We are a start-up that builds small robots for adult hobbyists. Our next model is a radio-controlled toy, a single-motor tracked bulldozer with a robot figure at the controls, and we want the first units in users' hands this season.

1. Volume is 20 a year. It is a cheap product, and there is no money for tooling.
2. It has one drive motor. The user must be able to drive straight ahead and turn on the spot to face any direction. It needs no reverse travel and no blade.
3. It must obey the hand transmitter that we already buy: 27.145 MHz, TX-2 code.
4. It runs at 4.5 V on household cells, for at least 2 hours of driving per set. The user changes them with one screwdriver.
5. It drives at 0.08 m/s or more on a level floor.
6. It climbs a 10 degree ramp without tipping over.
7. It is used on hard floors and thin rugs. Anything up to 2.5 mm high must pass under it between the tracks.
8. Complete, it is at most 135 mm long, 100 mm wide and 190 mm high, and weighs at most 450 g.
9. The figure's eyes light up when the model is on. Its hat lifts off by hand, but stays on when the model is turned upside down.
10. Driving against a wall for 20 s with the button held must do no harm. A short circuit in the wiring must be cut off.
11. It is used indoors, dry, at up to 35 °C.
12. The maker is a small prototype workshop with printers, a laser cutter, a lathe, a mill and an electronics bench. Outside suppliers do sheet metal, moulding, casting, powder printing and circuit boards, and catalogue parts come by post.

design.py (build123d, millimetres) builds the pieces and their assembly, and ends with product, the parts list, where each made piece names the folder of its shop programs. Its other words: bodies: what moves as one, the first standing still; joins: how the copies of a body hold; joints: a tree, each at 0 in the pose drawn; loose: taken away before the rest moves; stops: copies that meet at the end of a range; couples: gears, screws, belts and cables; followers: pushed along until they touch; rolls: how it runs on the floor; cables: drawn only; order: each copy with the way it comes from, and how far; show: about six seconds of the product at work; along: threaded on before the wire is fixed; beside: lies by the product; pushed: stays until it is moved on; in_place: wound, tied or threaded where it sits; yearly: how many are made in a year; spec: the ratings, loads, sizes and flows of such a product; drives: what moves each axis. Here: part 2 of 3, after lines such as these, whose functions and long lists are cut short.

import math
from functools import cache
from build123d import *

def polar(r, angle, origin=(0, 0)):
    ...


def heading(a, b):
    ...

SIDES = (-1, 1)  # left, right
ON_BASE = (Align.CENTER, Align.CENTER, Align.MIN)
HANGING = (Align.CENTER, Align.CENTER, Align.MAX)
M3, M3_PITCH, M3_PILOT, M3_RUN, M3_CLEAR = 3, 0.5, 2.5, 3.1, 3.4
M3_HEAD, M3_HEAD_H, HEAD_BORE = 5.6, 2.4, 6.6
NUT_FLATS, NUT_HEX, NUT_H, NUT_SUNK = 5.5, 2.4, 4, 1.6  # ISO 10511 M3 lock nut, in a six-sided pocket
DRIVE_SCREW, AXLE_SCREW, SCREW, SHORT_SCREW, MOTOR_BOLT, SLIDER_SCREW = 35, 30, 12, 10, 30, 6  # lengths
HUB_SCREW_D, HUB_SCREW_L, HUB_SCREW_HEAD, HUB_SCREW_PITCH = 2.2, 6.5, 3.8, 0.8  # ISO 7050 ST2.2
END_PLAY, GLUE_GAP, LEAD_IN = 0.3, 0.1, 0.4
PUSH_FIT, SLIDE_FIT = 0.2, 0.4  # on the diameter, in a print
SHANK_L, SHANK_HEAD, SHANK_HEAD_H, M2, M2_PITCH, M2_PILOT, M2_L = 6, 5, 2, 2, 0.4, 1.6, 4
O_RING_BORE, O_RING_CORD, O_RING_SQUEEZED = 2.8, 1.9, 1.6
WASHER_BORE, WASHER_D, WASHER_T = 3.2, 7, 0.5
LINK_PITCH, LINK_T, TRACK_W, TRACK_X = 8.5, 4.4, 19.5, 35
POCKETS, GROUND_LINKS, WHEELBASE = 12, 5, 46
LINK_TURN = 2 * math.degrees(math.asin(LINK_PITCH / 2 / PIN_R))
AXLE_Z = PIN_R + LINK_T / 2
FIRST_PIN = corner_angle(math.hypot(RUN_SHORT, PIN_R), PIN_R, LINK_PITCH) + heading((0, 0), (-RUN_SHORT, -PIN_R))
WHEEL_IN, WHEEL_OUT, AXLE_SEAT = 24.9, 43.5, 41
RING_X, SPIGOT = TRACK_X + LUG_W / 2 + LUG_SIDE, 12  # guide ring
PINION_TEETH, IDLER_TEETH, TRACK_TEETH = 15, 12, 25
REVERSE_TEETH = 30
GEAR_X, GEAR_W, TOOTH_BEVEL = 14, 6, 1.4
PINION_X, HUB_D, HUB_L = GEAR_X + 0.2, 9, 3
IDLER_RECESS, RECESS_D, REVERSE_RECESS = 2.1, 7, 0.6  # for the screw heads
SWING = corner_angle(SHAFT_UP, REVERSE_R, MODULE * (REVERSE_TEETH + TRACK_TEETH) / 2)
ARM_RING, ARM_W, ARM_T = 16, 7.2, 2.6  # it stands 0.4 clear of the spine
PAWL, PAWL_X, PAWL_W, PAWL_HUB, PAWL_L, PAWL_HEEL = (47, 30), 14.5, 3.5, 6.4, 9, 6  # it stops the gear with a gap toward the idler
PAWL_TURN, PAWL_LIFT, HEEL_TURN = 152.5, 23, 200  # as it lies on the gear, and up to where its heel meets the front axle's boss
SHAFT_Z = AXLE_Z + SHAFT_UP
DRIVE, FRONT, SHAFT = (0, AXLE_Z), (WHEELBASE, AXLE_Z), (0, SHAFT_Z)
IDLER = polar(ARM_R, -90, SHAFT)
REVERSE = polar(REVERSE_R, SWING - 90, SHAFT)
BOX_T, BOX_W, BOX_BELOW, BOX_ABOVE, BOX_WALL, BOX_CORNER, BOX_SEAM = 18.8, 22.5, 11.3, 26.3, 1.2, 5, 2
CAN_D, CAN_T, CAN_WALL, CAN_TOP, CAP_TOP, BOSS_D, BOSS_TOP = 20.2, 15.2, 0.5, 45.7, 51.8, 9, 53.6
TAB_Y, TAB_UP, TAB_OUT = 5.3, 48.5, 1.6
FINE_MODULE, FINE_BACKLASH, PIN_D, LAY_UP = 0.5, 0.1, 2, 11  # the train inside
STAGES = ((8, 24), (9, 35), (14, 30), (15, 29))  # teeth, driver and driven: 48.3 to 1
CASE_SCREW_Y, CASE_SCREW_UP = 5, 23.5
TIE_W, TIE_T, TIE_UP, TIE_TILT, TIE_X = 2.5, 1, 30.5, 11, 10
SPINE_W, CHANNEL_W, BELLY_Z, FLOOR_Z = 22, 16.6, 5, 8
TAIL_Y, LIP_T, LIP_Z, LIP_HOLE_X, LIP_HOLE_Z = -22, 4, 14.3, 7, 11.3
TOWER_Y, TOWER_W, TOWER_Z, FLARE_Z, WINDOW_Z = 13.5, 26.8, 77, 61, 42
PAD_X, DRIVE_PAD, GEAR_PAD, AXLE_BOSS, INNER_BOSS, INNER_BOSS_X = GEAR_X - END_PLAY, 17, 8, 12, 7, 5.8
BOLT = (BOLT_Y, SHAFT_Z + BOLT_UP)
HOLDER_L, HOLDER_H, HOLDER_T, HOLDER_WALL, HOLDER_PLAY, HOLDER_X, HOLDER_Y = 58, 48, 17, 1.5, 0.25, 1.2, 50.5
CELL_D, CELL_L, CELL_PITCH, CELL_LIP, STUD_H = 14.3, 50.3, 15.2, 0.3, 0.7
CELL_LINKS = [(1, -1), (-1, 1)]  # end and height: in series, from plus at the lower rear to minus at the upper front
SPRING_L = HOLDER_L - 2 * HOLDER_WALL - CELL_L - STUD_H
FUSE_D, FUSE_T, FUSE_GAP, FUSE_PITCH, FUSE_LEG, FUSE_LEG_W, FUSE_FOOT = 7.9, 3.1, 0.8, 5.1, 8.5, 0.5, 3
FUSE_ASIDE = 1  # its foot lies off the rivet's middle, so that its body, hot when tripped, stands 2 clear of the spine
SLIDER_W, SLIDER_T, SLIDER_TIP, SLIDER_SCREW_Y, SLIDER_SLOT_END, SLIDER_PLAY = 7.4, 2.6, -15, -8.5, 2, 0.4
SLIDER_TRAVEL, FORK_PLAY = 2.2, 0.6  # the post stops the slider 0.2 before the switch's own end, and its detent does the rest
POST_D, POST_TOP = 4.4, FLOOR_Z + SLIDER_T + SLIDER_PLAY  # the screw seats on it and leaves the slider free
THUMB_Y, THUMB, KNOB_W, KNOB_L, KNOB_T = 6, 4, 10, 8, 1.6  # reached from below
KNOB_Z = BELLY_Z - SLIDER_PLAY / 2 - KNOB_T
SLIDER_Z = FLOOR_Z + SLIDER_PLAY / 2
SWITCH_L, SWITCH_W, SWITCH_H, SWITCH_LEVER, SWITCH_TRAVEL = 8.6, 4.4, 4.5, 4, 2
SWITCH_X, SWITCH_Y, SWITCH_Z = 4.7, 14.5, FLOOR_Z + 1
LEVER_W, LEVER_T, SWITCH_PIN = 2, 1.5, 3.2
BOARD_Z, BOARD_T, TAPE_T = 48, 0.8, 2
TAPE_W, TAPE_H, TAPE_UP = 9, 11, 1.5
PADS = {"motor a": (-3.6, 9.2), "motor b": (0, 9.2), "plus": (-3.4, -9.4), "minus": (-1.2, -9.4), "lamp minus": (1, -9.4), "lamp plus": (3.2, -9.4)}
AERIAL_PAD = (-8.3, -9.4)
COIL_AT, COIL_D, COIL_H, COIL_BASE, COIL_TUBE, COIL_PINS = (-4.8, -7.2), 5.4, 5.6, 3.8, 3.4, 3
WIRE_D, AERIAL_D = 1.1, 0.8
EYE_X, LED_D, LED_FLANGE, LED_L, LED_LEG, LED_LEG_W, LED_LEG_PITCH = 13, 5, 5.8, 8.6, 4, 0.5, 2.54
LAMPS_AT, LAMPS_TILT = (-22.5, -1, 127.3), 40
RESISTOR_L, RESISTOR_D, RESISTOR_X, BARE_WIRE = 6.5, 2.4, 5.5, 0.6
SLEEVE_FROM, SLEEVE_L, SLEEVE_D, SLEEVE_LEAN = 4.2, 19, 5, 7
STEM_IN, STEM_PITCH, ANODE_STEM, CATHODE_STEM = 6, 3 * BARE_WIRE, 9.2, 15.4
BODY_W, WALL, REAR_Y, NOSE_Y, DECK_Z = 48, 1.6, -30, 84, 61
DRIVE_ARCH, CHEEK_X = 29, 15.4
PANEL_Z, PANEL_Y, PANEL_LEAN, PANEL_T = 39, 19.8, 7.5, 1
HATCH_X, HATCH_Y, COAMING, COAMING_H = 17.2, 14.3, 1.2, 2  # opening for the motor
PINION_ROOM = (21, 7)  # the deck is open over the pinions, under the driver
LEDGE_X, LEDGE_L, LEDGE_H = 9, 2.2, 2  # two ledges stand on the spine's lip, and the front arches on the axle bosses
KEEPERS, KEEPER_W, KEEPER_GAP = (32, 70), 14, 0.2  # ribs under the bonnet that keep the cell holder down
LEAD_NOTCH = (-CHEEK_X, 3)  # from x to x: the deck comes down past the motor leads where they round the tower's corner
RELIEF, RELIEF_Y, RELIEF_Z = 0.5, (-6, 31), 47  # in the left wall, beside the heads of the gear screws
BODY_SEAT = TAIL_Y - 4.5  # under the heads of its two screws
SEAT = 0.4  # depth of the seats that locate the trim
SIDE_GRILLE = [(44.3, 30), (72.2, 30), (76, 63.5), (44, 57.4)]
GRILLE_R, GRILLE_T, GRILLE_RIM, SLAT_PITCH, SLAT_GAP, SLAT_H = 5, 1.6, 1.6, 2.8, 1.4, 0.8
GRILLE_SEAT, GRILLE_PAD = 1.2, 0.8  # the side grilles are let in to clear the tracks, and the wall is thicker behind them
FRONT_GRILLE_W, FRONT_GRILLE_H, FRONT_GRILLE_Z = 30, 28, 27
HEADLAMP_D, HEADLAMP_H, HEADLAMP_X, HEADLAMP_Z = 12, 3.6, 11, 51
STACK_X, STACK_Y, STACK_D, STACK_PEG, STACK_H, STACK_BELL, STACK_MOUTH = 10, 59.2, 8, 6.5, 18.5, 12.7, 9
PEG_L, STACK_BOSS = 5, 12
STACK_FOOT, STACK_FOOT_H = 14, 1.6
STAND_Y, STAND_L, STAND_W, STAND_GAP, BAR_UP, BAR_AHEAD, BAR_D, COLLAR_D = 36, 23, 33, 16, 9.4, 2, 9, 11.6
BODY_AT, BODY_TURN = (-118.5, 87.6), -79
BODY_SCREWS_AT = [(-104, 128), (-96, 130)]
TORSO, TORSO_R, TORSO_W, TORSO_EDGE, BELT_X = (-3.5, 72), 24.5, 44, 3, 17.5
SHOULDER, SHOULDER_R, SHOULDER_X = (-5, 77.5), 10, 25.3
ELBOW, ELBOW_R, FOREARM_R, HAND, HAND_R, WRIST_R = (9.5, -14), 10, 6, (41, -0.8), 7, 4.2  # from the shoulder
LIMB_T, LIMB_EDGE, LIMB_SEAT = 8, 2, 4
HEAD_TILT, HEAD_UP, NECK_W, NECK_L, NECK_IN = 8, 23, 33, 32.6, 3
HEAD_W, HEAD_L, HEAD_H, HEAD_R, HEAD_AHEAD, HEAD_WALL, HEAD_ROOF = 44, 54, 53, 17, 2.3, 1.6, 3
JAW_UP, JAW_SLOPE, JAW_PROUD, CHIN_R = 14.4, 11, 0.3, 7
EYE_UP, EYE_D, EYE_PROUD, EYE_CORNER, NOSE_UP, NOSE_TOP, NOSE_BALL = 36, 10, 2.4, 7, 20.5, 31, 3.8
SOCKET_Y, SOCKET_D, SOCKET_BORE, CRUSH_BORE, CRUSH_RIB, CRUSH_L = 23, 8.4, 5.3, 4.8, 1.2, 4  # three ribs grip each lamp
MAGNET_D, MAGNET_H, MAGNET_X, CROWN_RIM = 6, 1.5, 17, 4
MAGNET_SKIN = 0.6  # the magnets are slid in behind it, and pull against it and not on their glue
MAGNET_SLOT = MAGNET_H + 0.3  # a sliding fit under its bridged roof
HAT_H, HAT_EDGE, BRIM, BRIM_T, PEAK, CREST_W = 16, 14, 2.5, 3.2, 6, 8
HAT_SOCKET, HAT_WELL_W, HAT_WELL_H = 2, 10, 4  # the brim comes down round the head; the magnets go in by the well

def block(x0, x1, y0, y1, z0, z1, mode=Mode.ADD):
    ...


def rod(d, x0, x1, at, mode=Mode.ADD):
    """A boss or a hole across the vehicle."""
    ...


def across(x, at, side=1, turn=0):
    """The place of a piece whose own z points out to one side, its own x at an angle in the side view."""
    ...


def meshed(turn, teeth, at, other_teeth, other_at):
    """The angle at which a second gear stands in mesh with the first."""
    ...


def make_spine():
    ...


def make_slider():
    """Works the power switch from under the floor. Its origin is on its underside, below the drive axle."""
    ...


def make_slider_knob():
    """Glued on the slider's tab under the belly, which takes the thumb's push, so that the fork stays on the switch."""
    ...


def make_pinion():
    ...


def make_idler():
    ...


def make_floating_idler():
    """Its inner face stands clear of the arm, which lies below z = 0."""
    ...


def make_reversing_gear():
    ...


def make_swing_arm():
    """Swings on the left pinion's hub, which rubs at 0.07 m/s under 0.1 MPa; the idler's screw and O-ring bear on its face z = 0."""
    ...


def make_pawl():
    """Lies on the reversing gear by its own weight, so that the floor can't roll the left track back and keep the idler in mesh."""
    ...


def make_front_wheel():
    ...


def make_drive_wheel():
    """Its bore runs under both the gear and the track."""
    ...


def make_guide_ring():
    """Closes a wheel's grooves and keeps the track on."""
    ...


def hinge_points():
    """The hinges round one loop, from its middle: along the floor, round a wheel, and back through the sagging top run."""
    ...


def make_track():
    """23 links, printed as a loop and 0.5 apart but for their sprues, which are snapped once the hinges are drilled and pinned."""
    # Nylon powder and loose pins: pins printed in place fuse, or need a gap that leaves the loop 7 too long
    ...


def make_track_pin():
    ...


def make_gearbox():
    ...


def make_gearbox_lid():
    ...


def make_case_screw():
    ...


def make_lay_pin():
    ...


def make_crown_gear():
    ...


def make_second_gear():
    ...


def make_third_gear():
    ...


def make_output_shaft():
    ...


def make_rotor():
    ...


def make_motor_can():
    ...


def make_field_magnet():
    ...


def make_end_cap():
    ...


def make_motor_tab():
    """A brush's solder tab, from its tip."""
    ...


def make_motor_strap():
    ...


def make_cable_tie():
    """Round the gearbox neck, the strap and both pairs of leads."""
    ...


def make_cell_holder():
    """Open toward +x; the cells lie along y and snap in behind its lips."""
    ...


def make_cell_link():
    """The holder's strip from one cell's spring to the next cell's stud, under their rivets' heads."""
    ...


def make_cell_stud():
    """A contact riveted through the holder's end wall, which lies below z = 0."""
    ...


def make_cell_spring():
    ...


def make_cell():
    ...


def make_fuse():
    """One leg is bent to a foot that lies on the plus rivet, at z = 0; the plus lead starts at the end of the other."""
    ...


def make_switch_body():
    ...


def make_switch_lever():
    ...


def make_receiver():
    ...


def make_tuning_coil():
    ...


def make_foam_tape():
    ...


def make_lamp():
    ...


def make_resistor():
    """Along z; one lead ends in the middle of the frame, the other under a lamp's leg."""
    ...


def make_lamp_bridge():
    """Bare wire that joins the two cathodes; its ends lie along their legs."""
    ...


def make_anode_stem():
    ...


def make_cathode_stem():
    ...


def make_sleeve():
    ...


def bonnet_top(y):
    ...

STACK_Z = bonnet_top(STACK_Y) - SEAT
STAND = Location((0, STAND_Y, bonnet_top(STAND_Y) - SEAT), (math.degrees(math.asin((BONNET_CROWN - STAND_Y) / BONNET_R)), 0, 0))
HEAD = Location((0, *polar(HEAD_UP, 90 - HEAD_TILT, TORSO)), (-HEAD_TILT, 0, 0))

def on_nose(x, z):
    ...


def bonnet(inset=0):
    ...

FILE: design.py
def side_grille_outline(grow=0):
    with BuildSketch() as outline:
        Polygon(*SIDE_GRILLE, align=None)
        fillet(outline.vertices(), GRILLE_R)
        if grow:
            offset(amount=grow)
    return outline.sketch


def front_grille_outline(grow=0):
    with BuildSketch() as outline:
        RectangleRounded(FRONT_GRILLE_W + 2 * grow, FRONT_GRILLE_H + 2 * grow, GRILLE_R + grow)
    return outline.sketch


def make_body():
    side, inner, ceiling = BODY_W / 2, BODY_W / 2 - WALL, DECK_Z - WALL
    with BuildPart() as body:
        add(bonnet())
        block(-side, side, REAR_Y, PANEL_Y + PANEL_LEAN, BELLY_Z, DECK_Z)
        for s in SIDES:  # raised side panels, clear of the tracks
            with BuildSketch(Plane.YZ.offset(s * side)):
                Polygon((REAR_Y + 4, PANEL_Z), (PANEL_Y, PANEL_Z), (PANEL_Y + PANEL_LEAN, DECK_Z), (REAR_Y + 4, DECK_Z), align=None)
            extrude(amount=s * PANEL_T, taper=45)
        fillet(body.faces().sort_by(Axis.Y)[0].edges().filter_by(Axis.Z), 3)
        block(-HATCH_X - COAMING, HATCH_X + COAMING, -HATCH_Y - COAMING, HATCH_Y + COAMING, DECK_Z, DECK_Z + COAMING_H)
        chamfer(body.faces().filter_by(Plane.XY).filter_by_position(Axis.Z, DECK_Z + 1, DECK_Z + COAMING_H + 0.1).edges(), LEAD_IN)

        # room for the chassis
        add(bonnet(WALL), mode=Mode.SUBTRACT)
        block(-inner, inner, -DRIVE_ARCH / 2, PANEL_Y + PANEL_LEAN, BELLY_Z, ceiling, Mode.SUBTRACT)
        block(-CHEEK_X, CHEEK_X, TAIL_Y - GLUE_GAP, 0, BELLY_Z, ceiling, Mode.SUBTRACT)
        block(-CHEEK_X, CHEEK_X, REAR_Y + WALL, 0, LIP_Z + 2, ceiling, Mode.SUBTRACT)
        block(-HATCH_X, HATCH_X, -HATCH_Y, HATCH_Y, ceiling, DECK_Z + COAMING_H, Mode.SUBTRACT)
        block(-PINION_ROOM[0], PINION_ROOM[0], -PINION_ROOM[1], PINION_ROOM[1], ceiling, DECK_Z + COAMING_H, Mode.SUBTRACT)
        block(*LEAD_NOTCH, -HATCH_Y - COAMING - GLUE_GAP, 0, ceiling, DECK_Z + COAMING_H, Mode.SUBTRACT)
        block(-inner - RELIEF, 0, *RELIEF_Y, BELLY_Z, RELIEF_Z, Mode.SUBTRACT)
        with BuildSketch(Plane.YZ):  # arches over the drums and the front axle
            for y, width, height in ((0, DRIVE_ARCH, AXLE_Z), (WHEELBASE, AXLE_BOSS + 2 * END_PLAY, AXLE_Z - END_PLAY)):
                with Locations((y, height / 2)):
                    SlotCenterToCenter(height, width, rotation=90)
        extrude(amount=BODY_W, both=True, mode=Mode.SUBTRACT)
        for s in SIDES:
            block(s * LEDGE_X, s * CHEEK_X, TAIL_Y - GLUE_GAP, TAIL_Y + LEDGE_L, LIP_Z, LIP_Z + LEDGE_H)
        for y in KEEPERS:
            block(HOLDER_X - KEEPER_W / 2, HOLDER_X + KEEPER_W / 2, y - WALL / 2, y + WALL / 2, FLOOR_Z + HOLDER_H + KEEPER_GAP, bonnet_top(y) - WALL / 2)
        with Locations(*[Plane((s * LIP_HOLE_X, REAR_Y, LIP_HOLE_Z), z_dir=(0, -1, 0)) for s in SIDES]):
            CounterBoreHole(M3_CLEAR / 2, HEAD_BORE / 2, BODY_SEAT - REAR_Y, TAIL_Y - REAR_Y)

        # seats for the trim
        for s in SIDES:
            extrude(Plane.YZ.offset(s * (side - GRILLE_SEAT)) * side_grille_outline(WALL), amount=s * (GRILLE_SEAT - WALL - GRILLE_PAD))
            extrude(Plane.YZ.offset(s * (side - GRILLE_SEAT)) * side_grille_outline(GLUE_GAP), amount=s * GRILLE_T, mode=Mode.SUBTRACT)
        extrude(on_nose(0, FRONT_GRILLE_Z) * front_grille_outline(GLUE_GAP), amount=GRILLE_T, mode=Mode.SUBTRACT)
        with Locations(*[on_nose(s * HEADLAMP_X, HEADLAMP_Z) for s in SIDES]):
            Cylinder(HEADLAMP_D / 2 + GLUE_GAP, HEADLAMP_H, align=ON_BASE, mode=Mode.SUBTRACT)
        with Locations(STAND):
            Box(STAND_W + 2 * GLUE_GAP, STAND_L + 2 * GLUE_GAP, 2, align=ON_BASE, mode=Mode.SUBTRACT)
        with Locations((STACK_X, STACK_Y, STACK_Z - SEAT)):
            Cylinder(STACK_BOSS / 2, PEG_L, align=HANGING)
            Cone(STACK_FOOT / 2, STACK_D / 2 + 1, STACK_FOOT_H, align=ON_BASE)
        with Locations((STACK_X, STACK_Y, STACK_Z + 2)):
            CounterBoreHole((STACK_PEG + PUSH_FIT) / 2, STACK_D / 2 + GLUE_GAP, 2, 2 * PEG_L)
    return body.part


def grille(outline):
    middle = outline().bounding_box().center()
    with BuildPart() as grooves:
        with BuildSketch(Plane.XZ.offset(-middle.Y)):
            with Locations((middle.X, GRILLE_T)), GridLocations(SLAT_PITCH, 0, 11, 1):
                Trapezoid(SLAT_GAP, SLAT_H, 60, rotation=180, align=(Align.CENTER, Align.MIN))
        extrude(amount=FRONT_GRILLE_H, both=True)
        extrude(outline(-GRILLE_RIM), amount=GRILLE_T, mode=Mode.INTERSECT)
    with BuildPart() as plate:
        extrude(outline(), amount=GRILLE_T)
        chamfer(plate.faces().sort_by(Axis.Z)[-1].edges(), LEAD_IN)
        add(grooves.part, mode=Mode.SUBTRACT)
    return plate.part


def make_right_grille():
    return grille(side_grille_outline)


def make_left_grille():
    return mirror(make_right_grille(), Plane.YZ)


def make_front_grille():
    return grille(front_grille_outline)


def make_headlamp():
    r = HEADLAMP_D / 2
    with BuildPart() as lamp:
        with BuildSketch(Plane.XZ):
            with BuildLine():
                rim = Polyline((0, HEADLAMP_H + 0.6), (0, 0), (r, 0), (r, HEADLAMP_H - 0.5), (r - 0.5, HEADLAMP_H), (r - 1.4, HEADLAMP_H), (r - 1.4, HEADLAMP_H - 0.8))
                TangentArc(rim @ 0, rim @ 1, tangent=(1, 0))
            make_face()
        revolve(axis=Axis.Z)
    return lamp.part


def make_exhaust():
    with BuildPart() as stack:
        with BuildSketch(Plane.XZ) as profile:
            Polygon((0, -PEG_L), (STACK_PEG / 2 - LEAD_IN, -PEG_L), (STACK_PEG / 2, LEAD_IN - PEG_L), (STACK_PEG / 2, 0), (STACK_D / 2, 0), (STACK_D / 2, 8),
                    (STACK_BELL / 2 + 0.3, STACK_H - 5), (STACK_MOUTH / 2, STACK_H), (2.5, STACK_H), (2.5, STACK_H - 5), (0, STACK_H - 7.5), align=None)
            fillet(profile.vertices().sort_by(Axis.X)[-1], 3)
        revolve(axis=Axis.Z)
    return stack.part


def make_control_bar():
    bar = (BAR_AHEAD, BAR_UP)
    with BuildPart() as stand:
        with BuildSketch(Plane.YZ):
            Polygon((-STAND_L / 2, 0), (STAND_L / 2, 0), (STAND_L / 2, 1.2), polar(COLLAR_D / 2 - 0.2, 25, bar), polar(COLLAR_D / 2 - 0.2, 140, bar), (-STAND_L / 2, 1.2), align=None)
        extrude(amount=STAND_W / 2, both=True)
        rod(COLLAR_D, 0.5 - SHOULDER_X, SHOULDER_X - 0.5, bar)
        block(-STAND_GAP / 2, STAND_GAP / 2, -STAND_L, STAND_L, 1.2, 3 * BAR_UP, Mode.SUBTRACT)
        rod(BAR_D, -STAND_GAP / 2, STAND_GAP / 2, bar)
        chamfer(stand.faces().sort_by(Axis.X)[0].edges() + stand.faces().sort_by(Axis.X)[-1].edges(), 0.8)
    return stand.part


# ---------------------------------------------------------------- driver


def make_torso():
    """A drum that hides the motor, in the place where it is fitted."""
    side = TORSO_W / 2
    room = (2 * (HATCH_X + COAMING + GLUE_GAP), 2 * (HATCH_Y + COAMING + GLUE_GAP))
    with BuildPart() as torso:
        rod(2 * TORSO_R, -side, side, TORSO)
        fillet(torso.edges().filter_by(GeomType.CIRCLE), TORSO_EDGE)
        with Locations(*[across(s * BELT_X, TORSO) for s in SIDES]):
            Torus(TORSO_R + 0.2, 0.7, mode=Mode.SUBTRACT)
        with Locations(*[across(s * side, SHOULDER, s) for s in SIDES]):
            Cone(SHOULDER_R + 1, SHOULDER_R + 1 + side - SHOULDER_X, SHOULDER_X - side, align=ON_BASE)
        split(bisect_by=Plane.XY.offset(DECK_Z))
        split(bisect_by=Plane(HEAD), keep=Keep.BOTTOM)
        with BuildSketch(Plane(HEAD).offset(NECK_IN)):
            RectangleRounded(NECK_W, NECK_L, 1)
        extrude(amount=-HEAD_UP)
        for z, size in ((DECK_Z, room), (TOWER_Z + 2, room), (TOWER_Z + 7, (NECK_W - 3.4, BOX_W + 4.5)), (TORSO[1] + 2 * TORSO_R, (NECK_W - 3.4, BOX_W + 4.5))):
            with BuildSketch(Plane.XY.offset(z)):
                Rectangle(*size)
        loft(ruled=True, mode=Mode.SUBTRACT)
        rod(M3_PILOT, -SHOULDER_X, SHOULDER_X, SHOULDER, Mode.SUBTRACT)
    return torso.part


def tapered_bar(a, ra, b, rb):
    """Two circles and the straight sides that touch both."""
    way, spread = heading(a, b), math.degrees(math.acos((ra - rb) / math.dist(a, b)))
    with BuildSketch() as bar:
        with BuildLine():
            start = ThreePointArc(polar(ra, way + spread, a), polar(ra, way + 180, a), polar(ra, way - spread, a))
            end = ThreePointArc(polar(rb, way - spread, b), polar(rb, way, b), polar(rb, way + spread, b))
            Line(start @ 1, end @ 0)
            Line(end @ 1, start @ 0)
        make_face()
    return bar.sketch


def make_right_arm():
    """About the shoulder screw, its inner face on z = 0."""
    crook = polar(ELBOW_R - FOREARM_R - 0.2, -63, ELBOW)
    with BuildPart() as arm:
        with BuildSketch():
            add(tapered_bar((0, 0), SHOULDER_R, ELBOW, ELBOW_R))
            add(tapered_bar(crook, FOREARM_R, HAND, WRIST_R))
        extrude(amount=LIMB_T)
        chamfer(arm.faces().filter_by(Plane.XY).edges(), LIMB_EDGE)
        with Locations((*HAND, 2.3)):
            Sphere(HAND_R)
        with BuildSketch():  # thumb
            add(tapered_bar(polar(HAND_R - 2.4, -55, HAND), 2.2, polar(HAND_R + 0.2, -10, HAND), 1.2))
        extrude(amount=LIMB_T - 1.2)
        Box(200, 200, LIMB_T, align=ON_BASE, mode=Mode.INTERSECT)
        with Locations((0, 0, LIMB_T)):
            CounterBoreHole(M3_CLEAR / 2, HEAD_BORE / 2 + 0.2, LIMB_T - LIMB_SEAT)
    return arm.part


def make_left_arm():
    return mirror(make_right_arm(), Plane.YZ)


def head_outline(grow=0):
    with BuildSketch() as outline:
        with Locations((0, HEAD_AHEAD)):
            RectangleRounded(HEAD_W + 2 * grow, HEAD_L + 2 * grow, HEAD_R + grow)
    return outline.sketch


MAGNETS = [(s * MAGNET_X, HEAD_AHEAD) for s in SIDES]


def magnet_slots(z):
    """One slot from magnet to magnet, which is open in its middle."""
    with BuildSketch(Plane.XY.offset(z)) as slots:
        with Locations((0, HEAD_AHEAD)):
            SlotCenterToCenter(2 * MAGNET_X, MAGNET_D + PUSH_FIT)
    return slots.sketch


def make_head():
    face = HEAD_AHEAD + HEAD_L / 2
    splay = math.degrees(math.asin((EYE_X - HEAD_W / 2 + HEAD_R) / HEAD_R))  # the eyes stand square on the rounded corners
    eye_y = face - HEAD_R + polar(HEAD_R, splay)[0]
    eyes = [Plane((s * EYE_X, eye_y, EYE_UP), x_dir=(s * polar(1, splay)[0], -polar(1, splay)[1], 0), z_dir=(*polar(1, 90 - s * splay), 0)) for s in SIDES]
    with BuildPart() as eye:
        with BuildSketch(Plane.XY.offset(EYE_PROUD)):
            add(tapered_bar((0, 0), EYE_D / 2, (EYE_CORNER - 1.5, 0), 1.5))
        extrude(amount=-2 * EYE_PROUD)
        fillet(eye.faces().sort_by(Axis.Z)[-1].edges(), 1.2)
    with BuildPart() as head:
        extrude(head_outline(JAW_PROUD), amount=HEAD_H / 2)
        fillet(head.faces().sort_by(Axis.Z)[0].edges(), CHIN_R)
        split(bisect_by=Plane(Location((0, 0, JAW_UP), (-JAW_SLOPE, 0, 0))), keep=Keep.BOTTOM)
        extrude(Plane.XY.offset(CHIN_R) * head_outline(), amount=HEAD_H - CHIN_R)
        chamfer(head.faces().sort_by(Axis.Z)[-1].edges(), LEAD_IN)
        with Locations(*eyes):
            add(eye.part)
        with BuildSketch(Plane.XZ.offset(0.5 - face)):  # nose
            add(tapered_bar((0, NOSE_UP), NOSE_BALL, (0, NOSE_TOP), NOSE_BALL / 2))
            split(bisect_by=Plane.YZ)
        revolve(axis=Axis((0, face - 0.5, 0), (0, 0, 1)))

        # it is hollow for the motor's top and the lamps
        with BuildSketch(Plane.XY.offset(NECK_IN + 1)):
            RectangleRounded(NECK_W + 2 * GLUE_GAP, NECK_L + 2 * GLUE_GAP, 1)
        neck = extrude(amount=-NECK_IN - 1, mode=Mode.SUBTRACT)
        loft([neck.faces().sort_by(Axis.Z)[-1], (Plane.XY.offset(NECK_IN + 14) * head_outline(-HEAD_WALL)).face()], mode=Mode.SUBTRACT)
        extrude(Plane.XY.offset(NECK_IN + 14) * head_outline(-HEAD_WALL), amount=HEAD_H - HEAD_ROOF - NECK_IN - 14, mode=Mode.SUBTRACT)
        with Locations(*[Plane((s * EYE_X, SOCKET_Y, EYE_UP), x_dir=(0, 0, 1), z_dir=(0, 1, 0)) for s in SIDES]):  # sockets for 5 mm lamps
            Cylinder(SOCKET_D / 2, CRUSH_L, align=ON_BASE)
            Cylinder(SOCKET_BORE / 2, HEAD_R, align=ON_BASE, mode=Mode.SUBTRACT)
            with PolarLocations((CRUSH_BORE + CRUSH_RIB) / 2, 3):
                Cylinder(CRUSH_RIB / 2, CRUSH_L, align=ON_BASE)
            Cone(LED_FLANGE / 2 - GLUE_GAP, CRUSH_BORE / 2 - GLUE_GAP, 2 * LEAD_IN, align=ON_BASE, mode=Mode.SUBTRACT)
        with BuildSketch(Plane.XY.offset(HEAD_H)):  # with the hat off, the lamps are pushed into the eyes through here
            add(head_outline(-CROWN_RIM))
            with Locations(*MAGNETS):
                Circle(MAGNET_D / 2 + HEAD_WALL, mode=Mode.SUBTRACT)
        extrude(amount=-HEAD_ROOF, mode=Mode.SUBTRACT)
        extrude(magnet_slots(HEAD_H - MAGNET_SKIN), amount=-MAGNET_SLOT, mode=Mode.SUBTRACT)
    return head.part


def make_hat():
    """A hard hat."""
    with BuildPart() as hat:
        extrude(head_outline(), amount=HAT_H)
        fillet(hat.faces().sort_by(Axis.Z)[-1].edges(), HAT_EDGE)
        with BuildSketch(Plane.YZ) as crest:
            with Locations((HEAD_AHEAD, 0)):
                Rectangle(HEAD_L + 3, HAT_H + 1.5, align=(Align.CENTER, Align.MIN))
            fillet(crest.vertices().group_by(Axis.Y)[-1], HAT_EDGE + 1.5)
        extrude(amount=CREST_W / 2, both=True)
        with BuildSketch(Plane.XY.offset(-HAT_SOCKET)):
            with Locations((0, HEAD_AHEAD + PEAK / 2)):
                RectangleRounded(HEAD_W + 2 * BRIM, HEAD_L + 2 * BRIM + PEAK, HEAD_R + BRIM)
        extrude(amount=BRIM_T)
        extrude(head_outline(SLIDE_FIT / 2), amount=-HAT_SOCKET, mode=Mode.SUBTRACT)
        chamfer(hat.faces().sort_by(Axis.Z)[0].inner_wires().edges(), LEAD_IN)
        with Locations((0, HEAD_AHEAD)):
            Box(2 * (MAGNET_X - HEAD_WALL) - MAGNET_D, HAT_WELL_W, HAT_WELL_H, align=ON_BASE, mode=Mode.SUBTRACT)
        extrude(magnet_slots(MAGNET_SKIN), amount=MAGNET_SLOT, mode=Mode.SUBTRACT)
    return hat.part


# ---------------------------------------------------------------- standard parts


@cache
def make_screw(length):
    with BuildPart() as screw:
        Cylinder(M3_HEAD / 2, M3_HEAD_H, align=ON_BASE)
        fillet(screw.faces().sort_by(Axis.Z)[-1].edges(), 1.3)
        with Locations((0, 0, M3_HEAD_H)):
            Box(3, 0.7, 2.6, mode=Mode.SUBTRACT)
            Box(0.7, 3, 2.6, mode=Mode.SUBTRACT)
        Cylinder(M3 / 2, length, align=HANGING)
        chamfer(screw.faces().sort_by(Axis.Z)[0].edges(), 0.35)
    return screw.part


def make_hub_screw():
    sunk = (HUB_SCREW_HEAD - HUB_SCREW_D) / 2
    with BuildPart() as screw:
        with BuildSketch(Plane.XZ):
            Polygon((0, 0), (HUB_SCREW_HEAD / 2, 0), (HUB_SCREW_D / 2, -sunk), (HUB_SCREW_D / 2, 1 - HUB_SCREW_L), (0.3, -HUB_SCREW_L), (0, -HUB_SCREW_L), align=None)
        revolve(axis=Axis.Z)
        Box(1.8, 0.5, 1.4, mode=Mode.SUBTRACT)
        Box(0.5, 1.8, 1.4, mode=Mode.SUBTRACT)
    return screw.part


def make_shoulder_screw():
    """Its shoulder seats on z = 0."""
    with BuildPart() as screw:
        Cylinder(M2 / 2, M2_L, align=HANGING)
        Cylinder(M3 / 2, SHANK_L, align=ON_BASE)
        with Locations((0, 0, SHANK_L)):
            Cylinder(SHANK_HEAD / 2, SHANK_HEAD_H, align=ON_BASE)
        chamfer(screw.faces().sort_by(Axis.Z)[0].edges() + screw.faces().sort_by(Axis.Z)[-1].edges(), 0.2)
        with BuildSketch(Plane.XY.offset(SHANK_L + SHANK_HEAD_H)):
            RegularPolygon(1, 6, major_radius=False)
        extrude(amount=-1.3, mode=Mode.SUBTRACT)
    return screw.part


def make_drag_washer():
    with BuildPart() as washer:
        Cylinder(WASHER_D / 2, WASHER_T, align=ON_BASE)
        Hole(WASHER_BORE / 2)
    return washer.part


def make_nut():
    with BuildPart() as nut:
        with BuildSketch():
            RegularPolygon(NUT_FLATS / 2, 6, major_radius=False)
        extrude(amount=NUT_HEX)
        Cylinder(NUT_FLATS / 2 - 0.15, NUT_H, align=ON_BASE)
        fillet(nut.faces().sort_by(Axis.Z)[-1].edges(), LEAD_IN)
        Hole(M3 / 2)
    return nut.part


def make_o_ring():
    with BuildPart() as ring:
        Torus((O_RING_BORE + O_RING_CORD) / 2, O_RING_CORD / 2)
    return ring.part


def make_magnet():
    with BuildPart() as magnet:
        Cylinder(MAGNET_D / 2, MAGNET_H, align=ON_BASE)
        chamfer(magnet.edges().filter_by(GeomType.CIRCLE), 0.15)
    return magnet.part


# ---------------------------------------------------------------- places

FRONT_TURN = FIRST_PIN + POCKETS / 4 * LINK_TURN - 90 + 180 / POCKETS
DRIVE_TURN = 180 - FRONT_TURN - 2 * 360 / POCKETS  # here the pawl has dropped between two teeth
REVERSE_TURN = meshed(DRIVE_TURN, TRACK_TEETH, DRIVE, REVERSE_TEETH, REVERSE)
IDLER_TURN = meshed(DRIVE_TURN, TRACK_TEETH, DRIVE, IDLER_TEETH, IDLER)
SHAFT_TURN = meshed(IDLER_TURN, IDLER_TEETH, IDLER, PINION_TEETH, SHAFT)
LAY = (0, SHAFT_Z + LAY_UP)
THIRD_TURN = meshed(SHAFT_TURN, STAGES[3][1], SHAFT, STAGES[3][0], LAY)
SECOND_TURN = meshed(THIRD_TURN, STAGES[2][1], LAY, STAGES[2][0], SHAFT)
CROWN_TURN = meshed(SECOND_TURN, STAGES[1][1], SHAFT, STAGES[1][0], LAY)
ROTOR_TURN = 180 + 180 / STAGES[0][0] + (CROWN_TURN - 90) * STAGES[0][1] / STAGES[0][0]

MOTOR = Pos(0, *SHAFT)
HOLDER = Pos(HOLDER_X, HOLDER_Y, FLOOR_Z + HOLDER_H / 2)
CELL_BAYS = [HOLDER * Location((0, way * (HOLDER_WALL - HOLDER_L / 2), k * CELL_PITCH), (-90 * way, 0, 0)) for k, way in ((-1, -1), (0, 1), (1, -1))]
FUSE = HOLDER * Location((FUSE_ASIDE - FUSE_PITCH / 2, -HOLDER_L / 2, FUSE_LEG - FUSE_FOOT / 2 - CELL_PITCH), (90, 0, 0))
SWITCH = across(SWITCH_X, (SWITCH_Y, SWITCH_Z), -1)
BOARD = Location((0, -TOWER_Y - TAPE_T, BOARD_Z), (90, 0, 0))
LAMPS = Plane(LAMPS_AT, x_dir=(polar(1, LAMPS_TILT)[0], 0, polar(1, LAMPS_TILT)[1]), z_dir=(0, 1, 0)).location
FRAME_Z = -LED_LEG - BARE_WIRE / 2
SLEEVE = LAMPS * Pos(1, SLEEVE_FROM, FRAME_Z + BARE_WIRE / 2) * Rot(0, 0, -SLEEVE_LEAN) * Rot(-90, 0, 0)
ANODE, CATHODE = [SLEEVE * Pos(0, s * STEM_PITCH / 2, STEM_IN) for s in SIDES]
BESIDE_LEG = (LED_LEG_PITCH + LED_LEG_W + BARE_WIRE) / 2
RESISTOR_AT = (0, BESIDE_LEG, FRAME_Z + STEM_PITCH)
TRACKS = [across(s * TRACK_X, (WHEELBASE / 2, AXLE_Z), s, 90 - 90 * s) for s in SIDES]
LINKS = len(hinge_points())
LYING_TILT = math.atan((M3_HEAD - M3) / 2 / SCREW)
LYING = Location((0, 0, M3_HEAD / 2 * math.cos(LYING_TILT)), (math.degrees(LYING_TILT) - 90, 0, 0))
BODY = Location((*BODY_AT, -BELLY_Z), BODY_TURN)

if __name__ == "__main__":
    pinion, drive_wheel, front_wheel, guide_ring, track = make_pinion(), make_drive_wheel(), make_front_wheel(), make_guide_ring(), make_track()
    case_screw, field_magnet, motor_tab, hub_screw = make_case_screw(), make_field_magnet(), make_motor_tab(), make_hub_screw()
    cell, cell_spring, cell_stud, lamp, resistor = make_cell(), make_cell_spring(), make_cell_stud(), make_lamp(), make_resistor()
    headlamp, magnet, track_pin, cell_link = make_headlamp(), make_magnet(), make_track_pin(), make_cell_link()
    assembly = Compound(children=[
        Location() * make_spine(),  # Spine-1
        MOTOR * make_gearbox(),  # Gearbox-1
        MOTOR * make_gearbox_lid(),  # Gearbox lid-1
        *[across(BOX_T / 2 - 1.6, (s * CASE_SCREW_Y, SHAFT_Z + CASE_SCREW_UP)) * case_screw for s in SIDES],  # Case screw
        across(0, LAY) * make_lay_pin(),  # Lay pin-1
        MOTOR * make_motor_can(),  # Motor can-1
        *[MOTOR * Rot(0, 0, turn) * field_magnet for turn in (0, 180)],  # Field magnet
        MOTOR * make_end_cap(),  # End cap-1
        *[MOTOR * Pos(-CAN_T / 2 - TAB_OUT, s * TAB_Y, TAB_UP) * motor_tab for s in SIDES],  # Motor tab
        MOTOR * make_motor_strap(),  # Motor strap-1
        MOTOR * Rot(0, 0, ROTOR_TURN) * make_rotor(),  # Rotor-1
        across(0, LAY, 1, CROWN_TURN) * make_crown_gear(),  # Crown gear-1
        across(0, SHAFT, 1, SECOND_TURN) * make_second_gear(),  # Second gear-1
        across(0, LAY, 1, THIRD_TURN) * make_third_gear(),  # Third gear-1
        across(0, SHAFT, 1, SHAFT_TURN) * make_output_shaft(),  # Output shaft-1
        across(-TOWER_W / 2, BOLT, -1) * make_screw(MOTOR_BOLT),  # Motor bolt-1
        across(TOWER_W / 2 - NUT_SUNK, BOLT) * make_nut(),  # Nut-1
        MOTOR * Pos(0, 0, TIE_UP) * make_cable_tie(),  # Cable tie-1
        *[across(s * PINION_X, SHAFT, s, SHAFT_TURN) * pinion for s in SIDES],  # Pinion
        *[across(s * (PINION_X + GEAR_W), SHAFT, s) * hub_screw for s in SIDES],  # Hub screw
        across(-GEAR_X, SHAFT, -1, -90) * make_swing_arm(),  # Swing arm-1
        across(-GEAR_X, IDLER, -1, IDLER_TURN) * make_floating_idler(),  # Floating idler-1
        across(GEAR_X, IDLER, 1, IDLER_TURN) * make_idler(),  # Idler-1
        across(-GEAR_X - O_RING_SQUEEZED / 2, IDLER) * make_o_ring(),  # O-ring-1
        across(-GEAR_X - O_RING_SQUEEZED, IDLER, -1) * make_drag_washer(),  # Drag washer-1
        across(-GEAR_X, IDLER, -1) * make_shoulder_screw(),  # Shoulder screw-1
        across(-GEAR_X, REVERSE, -1, REVERSE_TURN) * make_reversing_gear(),  # Reversing gear-1
        across(-PAWL_X, PAWL, -1, PAWL_TURN) * make_pawl(),  # Pawl-1
        across(-PAWL_X - PAWL_W - END_PLAY, PAWL, -1) * make_screw(SHORT_SCREW),  # Short screw-1
        across(GEAR_X + GEAR_W - IDLER_RECESS + END_PLAY, IDLER) * make_screw(SCREW),  # Screw-1
        across(-GEAR_X - GEAR_W + REVERSE_RECESS - END_PLAY, REVERSE, -1) * make_screw(SCREW),  # Screw-2
        *[across(s * GEAR_X, DRIVE, s, DRIVE_TURN) * drive_wheel for s in SIDES],  # Drive wheel
        *[across(s * WHEEL_IN, FRONT, s, FRONT_TURN) * front_wheel for s in SIDES],  # Front wheel
        *[across(s * RING_X, at, s) * guide_ring for at in (DRIVE, FRONT) for s in SIDES],  # Guide ring
        *[across(s * AXLE_SEAT, DRIVE, s) * make_screw(DRIVE_SCREW) for s in SIDES],  # Drive screw
        *[across(s * AXLE_SEAT, FRONT, s) * make_screw(AXLE_SCREW) for s in SIDES],  # Axle screw
        *[place * track for place in TRACKS],  # Track
        *[place * Pos(*at) * track_pin for place in TRACKS for at in hinge_points()],  # Track pin
        HOLDER * make_cell_holder(),  # Cell holder-1
        *[bay * cell_spring for bay in CELL_BAYS],  # Cell spring

        *[bay * Location((0, 0, SPRING_L + CELL_L + STUD_H), (180, 0, 0)) * cell_stud for bay in CELL_BAYS],  # Cell stud
        *[HOLDER * Location((0, end * HOLDER_L / 2, k * CELL_PITCH / 2), (-90 * end, 0, 0)) * cell_link for end, k in CELL_LINKS],  # Cell link
        *[bay * Pos(0, 0, SPRING_L) * cell for bay in CELL_BAYS],  # Cell
        FUSE * make_fuse(),  # Fuse-1
        SWITCH * make_switch_body(),  # Switch body-1
        SWITCH * Pos(SWITCH_TRAVEL / 2, 0, 0) * make_switch_lever(),  # Switch lever-1
        Pos(0, 0, SLIDER_Z) * make_slider(),  # Slider-1
        Pos(0, THUMB_Y, KNOB_Z) * make_slider_knob(),  # Slider knob-1
        Pos(0, SLIDER_SCREW_Y, POST_TOP) * make_screw(SLIDER_SCREW),  # Slider screw-1
        BOARD * Pos(0, TAPE_UP, 0) * make_foam_tape(),  # Foam tape-1
        BOARD * make_receiver(),  # Receiver-1
        BOARD * Pos(*COIL_AT, BOARD_T) * make_tuning_coil(),  # Tuning coil-1
        *[LAMPS * Location((s * EYE_X, 0, 0), 90) * lamp for s in SIDES],  # Eye lamp
        *[LAMPS * Location(RESISTOR_AT, (0, s * 90, 0)) * resistor for s in SIDES],  # Resistor
        LAMPS * Pos(0, -BESIDE_LEG, FRAME_Z) * make_lamp_bridge(),  # Lamp bridge-1
        ANODE * make_anode_stem(),  # Anode stem-1
        CATHODE * make_cathode_stem(),  # Cathode stem-1
        SLEEVE * make_sleeve(),  # Sleeve-1
        BODY * make_body(),  # Body-1
        BODY * across(BODY_W / 2 - GRILLE_SEAT, (0, 0)) * make_right_grille(),  # Right grille-1
        BODY * across(GRILLE_SEAT - BODY_W / 2, (0, 0), -1, 180) * make_left_grille(),  # Left grille-1
        BODY * on_nose(0, FRONT_GRILLE_Z) * make_front_grille(),  # Front grille-1
        *[BODY * on_nose(s * HEADLAMP_X, HEADLAMP_Z) * headlamp for s in SIDES],  # Headlamp
        BODY * Pos(STACK_X, STACK_Y, STACK_Z) * make_exhaust(),  # Exhaust-1
        BODY * STAND * make_control_bar(),  # Control bar-1
        BODY * make_torso(),  # Torso-1
        BODY * across(SHOULDER_X, SHOULDER) * make_right_arm(),  # Right arm-1
        BODY * across(-SHOULDER_X, SHOULDER, -1, 180) * make_left_arm(),  # Left arm-1
        *[BODY * across(s * (SHOULDER_X + LIMB_SEAT), SHOULDER, s) * make_screw(SHORT_SCREW) for s in SIDES],  # Short screw
        *[Pos(*at, 0) * LYING * make_screw(SCREW) for at in BODY_SCREWS_AT],  # Screw
        BODY * HEAD * make_head(),  # Head-1
        BODY * HEAD * Pos(0, 0, HEAD_H) * make_hat(),  # Hat-1
        *[BODY * HEAD * Pos(x, y, z) * magnet for z in (HEAD_H - MAGNET_SKIN - MAGNET_H, HEAD_H + MAGNET_SKIN) for x, y in MAGNETS],  # Magnet
    ])

# ---------------------------------------------------------------- product

UP, DOWN, BACK, AHEAD, LEFT, RIGHT = [0, 0, 1], [0, 0, -1], [0, -1, 0], [0, 1, 0], [-1, 0, 0], [1, 0, 0]
RED, YELLOW, GREY, BLACK, WHITE = "#e03c1c plastic", "#f0d60a plastic", "#8b929b plastic", "black plastic", "white plastic"
GRILLE = "#3a3d42 plastic"
GEAR_MOTOR = "TT motor with 1:48 gearbox, shaft on both sides, 3-6 V, 145 rpm and 0.75 A stalled at 4.5 V"
CELL_HOLDER = "open battery holder 3 x AA, 58 x 48 x 17, 4.5 V"
POWER_SWITCH = "slide switch SPDT 8.6 x 4.4, 2 mm travel, 1 A at 6 V"
MOTOR_CASE = ["Gearbox-1", "Gearbox lid-1", "Case screw-1", "Case screw-2", "Lay pin-1", "Motor can-1", "Field magnet-1",
              "Field magnet-2", "End cap-1", "Motor tab-1", "Motor tab-2", "Motor strap-1"]
MOTOR_TRAIN = ["Rotor-1", "Crown gear-1", "Second gear-1", "Third gear-1", "Output shaft-1"]
HOLDER_PARTS = ["Cell holder-1", *[f"Cell {part}-{k}" for part in ("spring", "stud") for k in (1, 2, 3)], "Cell link-1", "Cell link-2"]
TRACK_PINS = {k: [f"Track pin-{(k - 1) * LINKS + n + 1}" for n in range(LINKS)] for k in (1, 2)}
TRIM = ["Right grille-1", "Left grille-1", "Front grille-1", "Headlamp-1", "Headlamp-2", "Exhaust-1", "Control bar-1", "Torso-1"]
RUN, SPIN = 600, 600
ROLL = RUN / 360 * PINION_TEETH / TRACK_TEETH * POCKETS * LINK_PITCH


def printed(name, finish, material="PLA"):
    return {name: {"folder": name.lower().replace(" ", "_"), "material": material, "finish": finish}}


def bought(name, sold_as, material, finish, grams, **more):
    return {name: {"bought": sold_as, "material": material, "finish": finish, "grams": grams, **more}}


def self_cutting(name, sold_as, d, pitch, length, grams):
    return bought(name, sold_as, "zinc steel", "zinc steel", grams, threads=[{"male": True, "d": d, "pitch": -pitch, "from": [0, 0, 0], "to": [0, 0, -length]}])


def axle(name, x, at, on="chassis", **more):
    return {"name": name, "type": "hinge", "on": on, "moves": name, "at": [x, *at], "axis": RIGHT, **more}


def gears(follows, drive, ratio, *between, **more):
    return {"follows": follows, "drive": drive, "ratio": ratio, "between": list(between), **more}


def point(place, *at):
    return list((place * Pos(*at)).position)


def way(place, *direction):
    return list((place * Pos(*direction)).position - place.position)


def put(copies, direction, travel=20):
    return {"put": copies, "from": direction, "travel": travel}


def slid_in(copy, side, way_out):
    """A magnet comes in between the two slots, and is pushed sideways into its own."""
    return {"put": [copy], "path": [way(BODY * HEAD, -side * 1.5 * MAGNET_D, 0, 0), way(BODY * HEAD, 0, 0, way_out * 20)]}


def wire(points, finish=WHITE, d=WIRE_D):
    """A lead through points; at each it runs parallel to the line between its neighbours."""
    p = [Vector(*q) for q in points]
    ways = [(p[min(k + 1, len(p) - 1)] - p[max(k - 1, 0)]).normalized() for k in range(len(p))]
    return {"d": d, "finish": finish, "through": [["chassis", list(q), list(w)] for q, w in zip(p, ways)]}


def pad(name):
    return point(BOARD, *PADS[name], -WIRE_D / 2)


def beside_it(points, shift):
    return [tuple(Vector(*p) + Vector(*shift)) for p in points]


TABS = [point(MOTOR, -CAN_T / 2 - TAB_OUT, s * TAB_Y, TAB_UP) for s in SIDES]
SWITCH_PINS = [point(SWITCH, k * SWITCH_TRAVEL, 0, 0.8 - SWITCH_PIN) for k in (-1, 0)]
FUSE_LEAD = point(FUSE, -FUSE_PITCH / 2, -FUSE_LEG, FUSE_GAP + FUSE_T / 2)
HOLDER_MINUS = point(HOLDER, 0, HOLDER_L / 2, CELL_PITCH)  # Cell spring-3
MINUS_RUN = [(-4.5, 80.3, 47.2), (-8.3, 78.5, 47.2), (-8.6, 70, 47.2), (-8.2, 50, 47.2), (-8.6, 28, 48), (-7.8, 21.5, 49), (-3, 18.8, 47), (0.6, 18.8, 41)]
MOTOR_RUN = [(-8.5, -14.4, 69.5), (-14.3, -13.6, 76), (-15, -8, 79)]
LAMP_RUN = [(5.4, -19, 32.5), (8.6, -19, 38), (11.8, -18, 45), (13.2, -15, 51), (11.8, -9, 56.5), (12, -2.8, 59.5), (12.2, -0.6, 65), (11.6, -0.4, 72), (11, 1.5, 77.6)]
LAMP_LOOP = [(9.4, 5.3, 90), (9.2, 5.3, 100), (6.6, 2, 108), (3.4, -2, 114.5), (-0.2, -4.5, 115.5), (-2, -5.3, 111.6)]

product = {
    "name": "Single-motor tracked robot bulldozer",
    "yearly": 20,
    "pieces": {
        **printed("Spine", RED), **printed("Slider", WHITE), **printed("Slider knob", WHITE),
        **printed("Pinion", BLACK), **printed("Idler", WHITE), **printed("Floating idler", WHITE), **printed("Swing arm", BLACK),
        **printed("Pawl", BLACK), **printed("Reversing gear", BLACK),
        **printed("Drive wheel", BLACK), **printed("Front wheel", BLACK), **printed("Guide ring", BLACK),
        **printed("Track", "#2a2a2c plastic", "PA12"), **printed("Body", YELLOW), **printed("Right grille", GRILLE),
        **printed("Left grille", GRILLE), **printed("Front grille", GRILLE), **printed("Headlamp", BLACK),
        **printed("Exhaust", BLACK), **printed("Control bar", BLACK), **printed("Torso", GREY), **printed("Right arm", GREY),
        **printed("Left arm", GREY), **printed("Head", GREY), **printed("Hat", "#f0601c plastic"),
        "Receiver": {"folder": "receiver", "material": "FR4", "finish": "#16713f plastic"},
        **{name: {"folder": name.lower().replace(" ", "_"), "material": "copper", "finish": "tin"} for name in ("Lamp bridge", "Anode stem", "Cathode stem")},
        **bought("Gearbox", GEAR_MOTOR, "abs", YELLOW, 3.9), **bought("Gearbox lid", GEAR_MOTOR, "abs", YELLOW, 1.8),
        **bought("Case screw", GEAR_MOTOR, "zinc steel", "zinc steel", 0.4), **bought("Lay pin", GEAR_MOTOR, "zinc steel", "zinc steel", 0.4),
        **bought("Motor can", GEAR_MOTOR, "zinc steel", "zinc steel", 5.4), **bought("Field magnet", GEAR_MOTOR, "ferrite", "dark grey paint", 2.5),
        **bought("End cap", GEAR_MOTOR, "nylon", BLACK, 1.4), **bought("Motor tab", GEAR_MOTOR, "brass", "tin", 0.06),
        **bought("Motor strap", GEAR_MOTOR, "pc", "#dfe2e2 plastic", 0.5, flexible=True), **bought("Rotor", GEAR_MOTOR, "zinc steel", "zinc steel", 7.5),
        **bought("Crown gear", GEAR_MOTOR, "pom", WHITE, 0.4), **bought("Second gear", GEAR_MOTOR, "pom", WHITE, 1.1),
        **bought("Third gear", GEAR_MOTOR, "pom", WHITE, 0.6), **bought("Output shaft", GEAR_MOTOR, "pom", WHITE, 1.4),
        **bought("Cable tie", "nylon cable tie, 2.5 wide, closed round the gearbox neck", "pa66", "#efe9d2 plastic", 0.3, flexible=True),
        **bought("Cell holder", CELL_HOLDER, "pp", BLACK, 11), **bought("Cell spring", CELL_HOLDER, "spring steel", "nickel", 0.2),
        **bought("Cell stud", CELL_HOLDER, "brass", "nickel", 0.1), **bought("Cell link", CELL_HOLDER, "brass", "nickel", 0.1),
        "Cell": {"bought": "CELL AA", "grams": 23},
        **bought("Fuse", "self-resetting fuse, radial leads 5.1 apart, holds 0.5 A, trips at 1 A", "pp", YELLOW, 0.4),
        **bought("Switch body", POWER_SWITCH, "zinc steel", "zinc steel", 0.4), **bought("Switch lever", POWER_SWITCH, "pom", BLACK, 0.05),
        **bought("Foam tape", "double-sided foam tape, 2 thick", "foam", WHITE, 0.1),
        **bought("Tuning coil", "tunable RF coil 0.8 uH on a 5 mm former, ferrite slug", "pp", "#dfcfa0 plastic", 0.2),
        "Eye lamp": {"bought": "LED 5", "finish": "#d8140e plastic"},
        **bought("Resistor", "resistor 150 ohm 0.25 W, axial leads", "copper", "#dcbc8c paint", 0.15),
        **bought("Sleeve", "heat-shrink sleeve 6.4, shrunk on the lamp leads", "rubber", "black rubber", 0.2),
        **bought("Track pin", "PLA filament 1.75, cut 19.5 long", "PLA", BLACK, 0.06),
        **bought("Drag washer", "ptfe washer M3, 3.2 x 7 x 0.5", "PTFE", WHITE, 0.03),
        **self_cutting("Shoulder screw", "shoulder screw 3 x 6, M2, 12.9", M2, M2_PITCH, M2_L, 0.7),
        **self_cutting("Drive screw", "pan head screw M3 x 35, thread-forming, case-hardened", M3, M3_PITCH, DRIVE_SCREW, 2.2),
        **self_cutting("Axle screw", "pan head screw M3 x 30, thread-forming, case-hardened", M3, M3_PITCH, AXLE_SCREW, 1.9),
        **self_cutting("Screw", "pan head screw M3 x 12, thread-forming", M3, M3_PITCH, SCREW, 1),
        **self_cutting("Short screw", "pan head screw M3 x 10, thread-forming", M3, M3_PITCH, SHORT_SCREW, 0.9),
        **self_cutting("Slider screw", "pan head screw M3 x 6, thread-forming", M3, M3_PITCH, SLIDER_SCREW, 0.6),
        **self_cutting("Hub screw", "countersunk tapping screw ST2.2 x 6.5", HUB_SCREW_D, HUB_SCREW_PITCH, HUB_SCREW_L, 0.2),
        "Motor bolt": {"bought": "ISO7045 M3x30"}, "Nut": {"bought": "ISO10511 M3"},
        "O-ring": {"bought": "ORING 2.8x1.9", "material": "silicone"},  # 50 Shore A
        "Magnet": {"bought": "MAGNET 6x1.5"},
    },
    "bodies": {
        "chassis": [],
        "motor": ["Output shaft-1", "Pinion-1", "Pinion-2", "Hub screw-1", "Hub screw-2"],
        "third gear": ["Third gear-1"], "second gear": ["Second gear-1"], "crown gear": ["Crown gear-1"], "rotor": ["Rotor-1"],
        "swing": ["Swing arm-1", "Shoulder screw-1", "O-ring-1", "Drag washer-1"], "pawl": ["Pawl-1"],
        "floating idler": ["Floating idler-1"], "fixed idler": ["Idler-1"], "reversing gear": ["Reversing gear-1"],
        "left drive": ["Drive wheel-1", "Guide ring-1"], "right drive": ["Drive wheel-2", "Guide ring-2"],
        "left front": ["Front wheel-1", "Guide ring-3"], "right front": ["Front wheel-2", "Guide ring-4"],
        "slider": ["Slider-1", "Slider knob-1"], "switch": ["Switch lever-1"],
        "body": ["Body-1", *TRIM, "Right arm-1", "Left arm-1", "Short screw-2", "Short screw-3", "Head-1", "Hat-1", *[f"Magnet-{k}" for k in (1, 2, 3, 4)]],
    },
    "joins": [
        ["Guide ring-1", "Drive wheel-1", "glue"], ["Guide ring-2", "Drive wheel-2", "glue"],
        ["Guide ring-3", "Front wheel-1", "glue"], ["Guide ring-4", "Front wheel-2", "glue"],
        *[[pin, f"Track-{k}", "glue"] for k, pins in TRACK_PINS.items() for pin in pins],
        ["Cable tie-1", "Gearbox-1", "tie"], ["Switch body-1", "Spine-1", "glue"], ["Slider knob-1", "Slider-1", "glue"], ["Cell holder-1", "Spine-1", "rests"],
        *[[f"Cell-{k}", "Cell holder-1", "snap"] for k in (1, 2, 3)],
        ["Fuse-1", "Cell stud-1", "solder"],
        ["Foam tape-1", "Spine-1", "glue"], ["Receiver-1", "Foam tape-1", "glue"],  # by the tape's own adhesive
        ["Tuning coil-1", "Receiver-1", "solder"],
        *[[f"Eye lamp-{k}", other, "solder"] for k in (1, 2) for other in (f"Resistor-{k}", "Lamp bridge-1")], ["Resistor-1", "Resistor-2", "solder"],
        ["Anode stem-1", "Resistor-2", "solder"], ["Cathode stem-1", "Lamp bridge-1", "solder"],
        ["Sleeve-1", "Anode stem-1", "crimp"], ["Sleeve-1", "Cathode stem-1", "crimp"],  # shrunk on with hot air
        *[[trim, "Body-1", "glue"] for trim in TRIM], ["Head-1", "Torso-1", "glue"],
        *[[f"Magnet-{k}", "Head-1", "glue"] for k in (1, 2)], *[[f"Magnet-{k}", "Hat-1", "glue"] for k in (3, 4)],
        ["Magnet-3", "Magnet-1", "magnet"], ["Magnet-4", "Magnet-2", "magnet"],  # through their skins
    ],
    "joints": [
        axle("motor", 0, SHAFT), axle("third gear", 0, LAY), axle("second gear", 0, SHAFT), axle("crown gear", 0, LAY),
        {"name": "rotor", "type": "hinge", "on": "chassis", "moves": "rotor", "at": [0, 0, SHAFT_Z + CAN_TOP], "axis": UP},
        axle("swing", ARM_T / 2 - GEAR_X, SHAFT, range=[0, SWING], holds_by="load"),
        axle("pawl", -PAWL_X - PAWL_W / 2, PAWL, axis=LEFT, range=[0, PAWL_LIFT]),
        axle("floating idler", -GEAR_X - 4, IDLER, on="swing"), axle("fixed idler", GEAR_X + 2, IDLER), axle("reversing gear", -GEAR_X - 2, REVERSE),
        axle("left drive", -WHEEL_IN, DRIVE), axle("right drive", WHEEL_IN, DRIVE), axle("left front", -TRACK_X, FRONT), axle("right front", TRACK_X, FRONT),
        {"name": "slider", "type": "slide", "on": "chassis", "moves": "slider", "at": [0, 0, FLOOR_Z + 1], "axis": BACK, "range": [0, SLIDER_TRAVEL]},
        {"name": "switch", "type": "slide", "on": "chassis", "moves": "switch", "at": [0, SWITCH_Y, SWITCH_Z], "axis": BACK, "range": [0, SWITCH_TRAVEL]},
        {"name": "body", "type": "slide", "on": "chassis", "moves": "body", "at": point(BODY, 0, 0, DECK_Z), "axis": UP, "range": [0, 100], "loose": True},
    ],
    "stops": [{"joint": "swing", "at": end, "between": ["Swing arm-1", "Spine-1"]} for end in (0, SWING)]
    + [{"joint": "pawl", "at": PAWL_LIFT, "between": ["Pawl-1", "Spine-1"]}]
    + [{"joint": "slider", "at": end, "between": ["Slider-1", "Spine-1"]} for end in (0, SLIDER_TRAVEL)],
    "couples": [
        gears("third gear", "motor", -STAGES[3][1] / STAGES[3][0], "Third gear-1", "Output shaft-1", unit=True),
        gears("second gear", "third gear", -STAGES[2][1] / STAGES[2][0], "Second gear-1", "Third gear-1", unit=True),
        gears("crown gear", "second gear", -STAGES[1][1] / STAGES[1][0], "Crown gear-1", "Second gear-1", unit=True),
        gears("rotor", "crown gear", STAGES[0][1] / STAGES[0][0], "Rotor-1", "Crown gear-1", unit=True),
        gears("fixed idler", "motor", -PINION_TEETH / IDLER_TEETH, "Idler-1", "Pinion-2"),
        gears("right drive", "fixed idler", -IDLER_TEETH / TRACK_TEETH, "Drive wheel-2", "Idler-1"),
        gears("left drive", "reversing gear", -REVERSE_TEETH / TRACK_TEETH, "Drive wheel-1", "Reversing gear-1"),
        {"follows": "left front", "drive": "left drive", "between": ["Front wheel-1", "Drive wheel-1"], "belt": "Track-1"},
        {"follows": "right front", "drive": "right drive", "between": ["Front wheel-2", "Drive wheel-2"], "belt": "Track-2"},
    ],
    # The left train changes its path, so it has no fixed ratio: tooth pushes tooth, 15 : 12 : 25 ahead and 15 : 12 : 30 : 25 in a spin.
    # Going ahead the idler drives the left drive wheel, and the reversing gear idles on it; both paths are listed from that gear
    "followers": [
        {"joint": "floating idler", "between": ["Floating idler-1", "Pinion-1"], "pushed": True},
        {"joint": "reversing gear", "between": ["Drive wheel-1", "Floating idler-1"], "pushed": True},
        {"joint": "reversing gear", "between": ["Reversing gear-1", "Floating idler-1"], "pushed": True},
        {"joint": "pawl", "between": ["Pawl-1", "Reversing gear-1"], "toward": -1},
        {"joint": "switch", "between": ["Switch lever-1", "Slider-1"], "pushed": True},
    ],
    "drives": [{"joint": "motor", "by": ["Gearbox-1", "Output shaft-1"], "rated": 0.02, "peak": 0.06, "speed": 870}],
    # It runs on its tracks, and no wheel touches the floor. With the body screwed on it stands on a slope of 18 degrees.
    "rolls": {"along": AHEAD, "wheels": []},
    "beside": ["Screw-3", "Screw-4"],
    # One rail: three AA cells, 4.5 V, 0.3 A ahead, 0.4 A in a spin and 0.8 A stalled, through the fuse on the holder's plus rivet and the slide switch
    # to the receiver's plus and minus pads. The fuse holds 0.5 A and trips at 1 A, the switch's rating, so that it cuts a short circuit off.
    # The cells' leads have slack to lift the holder out.
    # Motor: the receiver's four-transistor bridge, by the pair up the left side. With no signal the bridge shorts the motor and it stops,
    # so a stall lasts only while the button is held.
    # Eye lamps: behind switch and fuse, 17 mA each through 150 ohm, by the pair up the right side. Aerial: the green wire.
    "cables": [
        wire([FUSE_LEAD, (-4.5, 16.3, 16.5), (-5, 16.5, 28), (-4, 16.5, 38), (0, 16, 41), (4, 16, 38), (6, 15.5, 26), (7.1, 14.5, 13), SWITCH_PINS[1]]),
        wire([SWITCH_PINS[0], (7, 12.2, 11.5), (4.5, 8, 13), (0.5, 1, 13), (-0.6, -6, 17), (-1.8, -13, 28), (-3.4, -14.8, 35), pad("plus")]),
        wire([HOLDER_MINUS, *MINUS_RUN, (1, 18.5, 34), (0.6, 14, 24), (1.6, 4, 17), (1.4, -5, 14.5), (6.2, -13.5, 18), (3, -15.5, 28), (-1.2, -14.9, 35), pad("minus")]),
        wire([pad("motor a"), (-4, -14.6, 61), *beside_it(MOTOR_RUN, (-0.8, 0, -0.9)), (-13.5, -5.6, 85), (-13, -5.3, 91), (-10.8, -5.3, 96), TABS[0]]),
        wire([pad("motor b"), (0, -14.6, 62), *MOTOR_RUN, (-14.5, -2, 85), (-12.5, 2, 94), (-12, 5.3, 103), (-9.8, 5.3, 103.5), TABS[1]]),
        wire([pad("lamp plus"), (3.2, -15.3, 34.5), *LAMP_RUN, (9.35, 4.9, 82), *LAMP_LOOP, point(SLEEVE, 0, -0.6, SLEEVE_L), point(ANODE, 0, 0, 0)]),
        wire([pad("lamp minus"), (1, -15.3, 34), *beside_it(LAMP_RUN, (0.7, 0.8, -0.5)), (9.35, 6.1, 82), *beside_it(LAMP_LOOP, (0.5, 1.1, 0.3)), point(SLEEVE, 0, 0.6, SLEEVE_L), point(CATHODE, 0, 0, 0)]),
        wire([point(BOARD, *AERIAL_PAD, BOARD_T), (-9.2, -18.5, 36), (-9.7, -19, 30), (-7.5, -19.5, 24), (-2, -19.5, 20.5), (4.5, -16.5, 19)], "#1f8a55 plastic", AERIAL_D),
    ],
    "order": [
        put(["Spine-1"], UP),
        {"put": ["Slider-1"], "path": [[0, 0, 20], [0, -45, 0]]},
        {"put": ["Switch body-1", "Switch lever-1"], "path": [[0, 0, 18], [0, -45, 0]]},
        put(["Slider screw-1"], UP, 75), put(["Slider knob-1"], DOWN),
        put(MOTOR_CASE + MOTOR_TRAIN, UP, 50),
        put(["Nut-1"], RIGHT), put(["Motor bolt-1"], LEFT, 35),
        put(["Reversing gear-1"], LEFT), put(["Screw-2"], LEFT), put(["Pawl-1"], LEFT), put(["Short screw-1"], LEFT),
        put(["Idler-1"], RIGHT), put(["Screw-1"], RIGHT),
        {"group": "arm", "steps": [put([copy], LEFT) for copy in ("Swing arm-1", "O-ring-1", "Drag washer-1", "Floating idler-1", "Shoulder screw-1")]},
        put(["@arm"], LEFT),
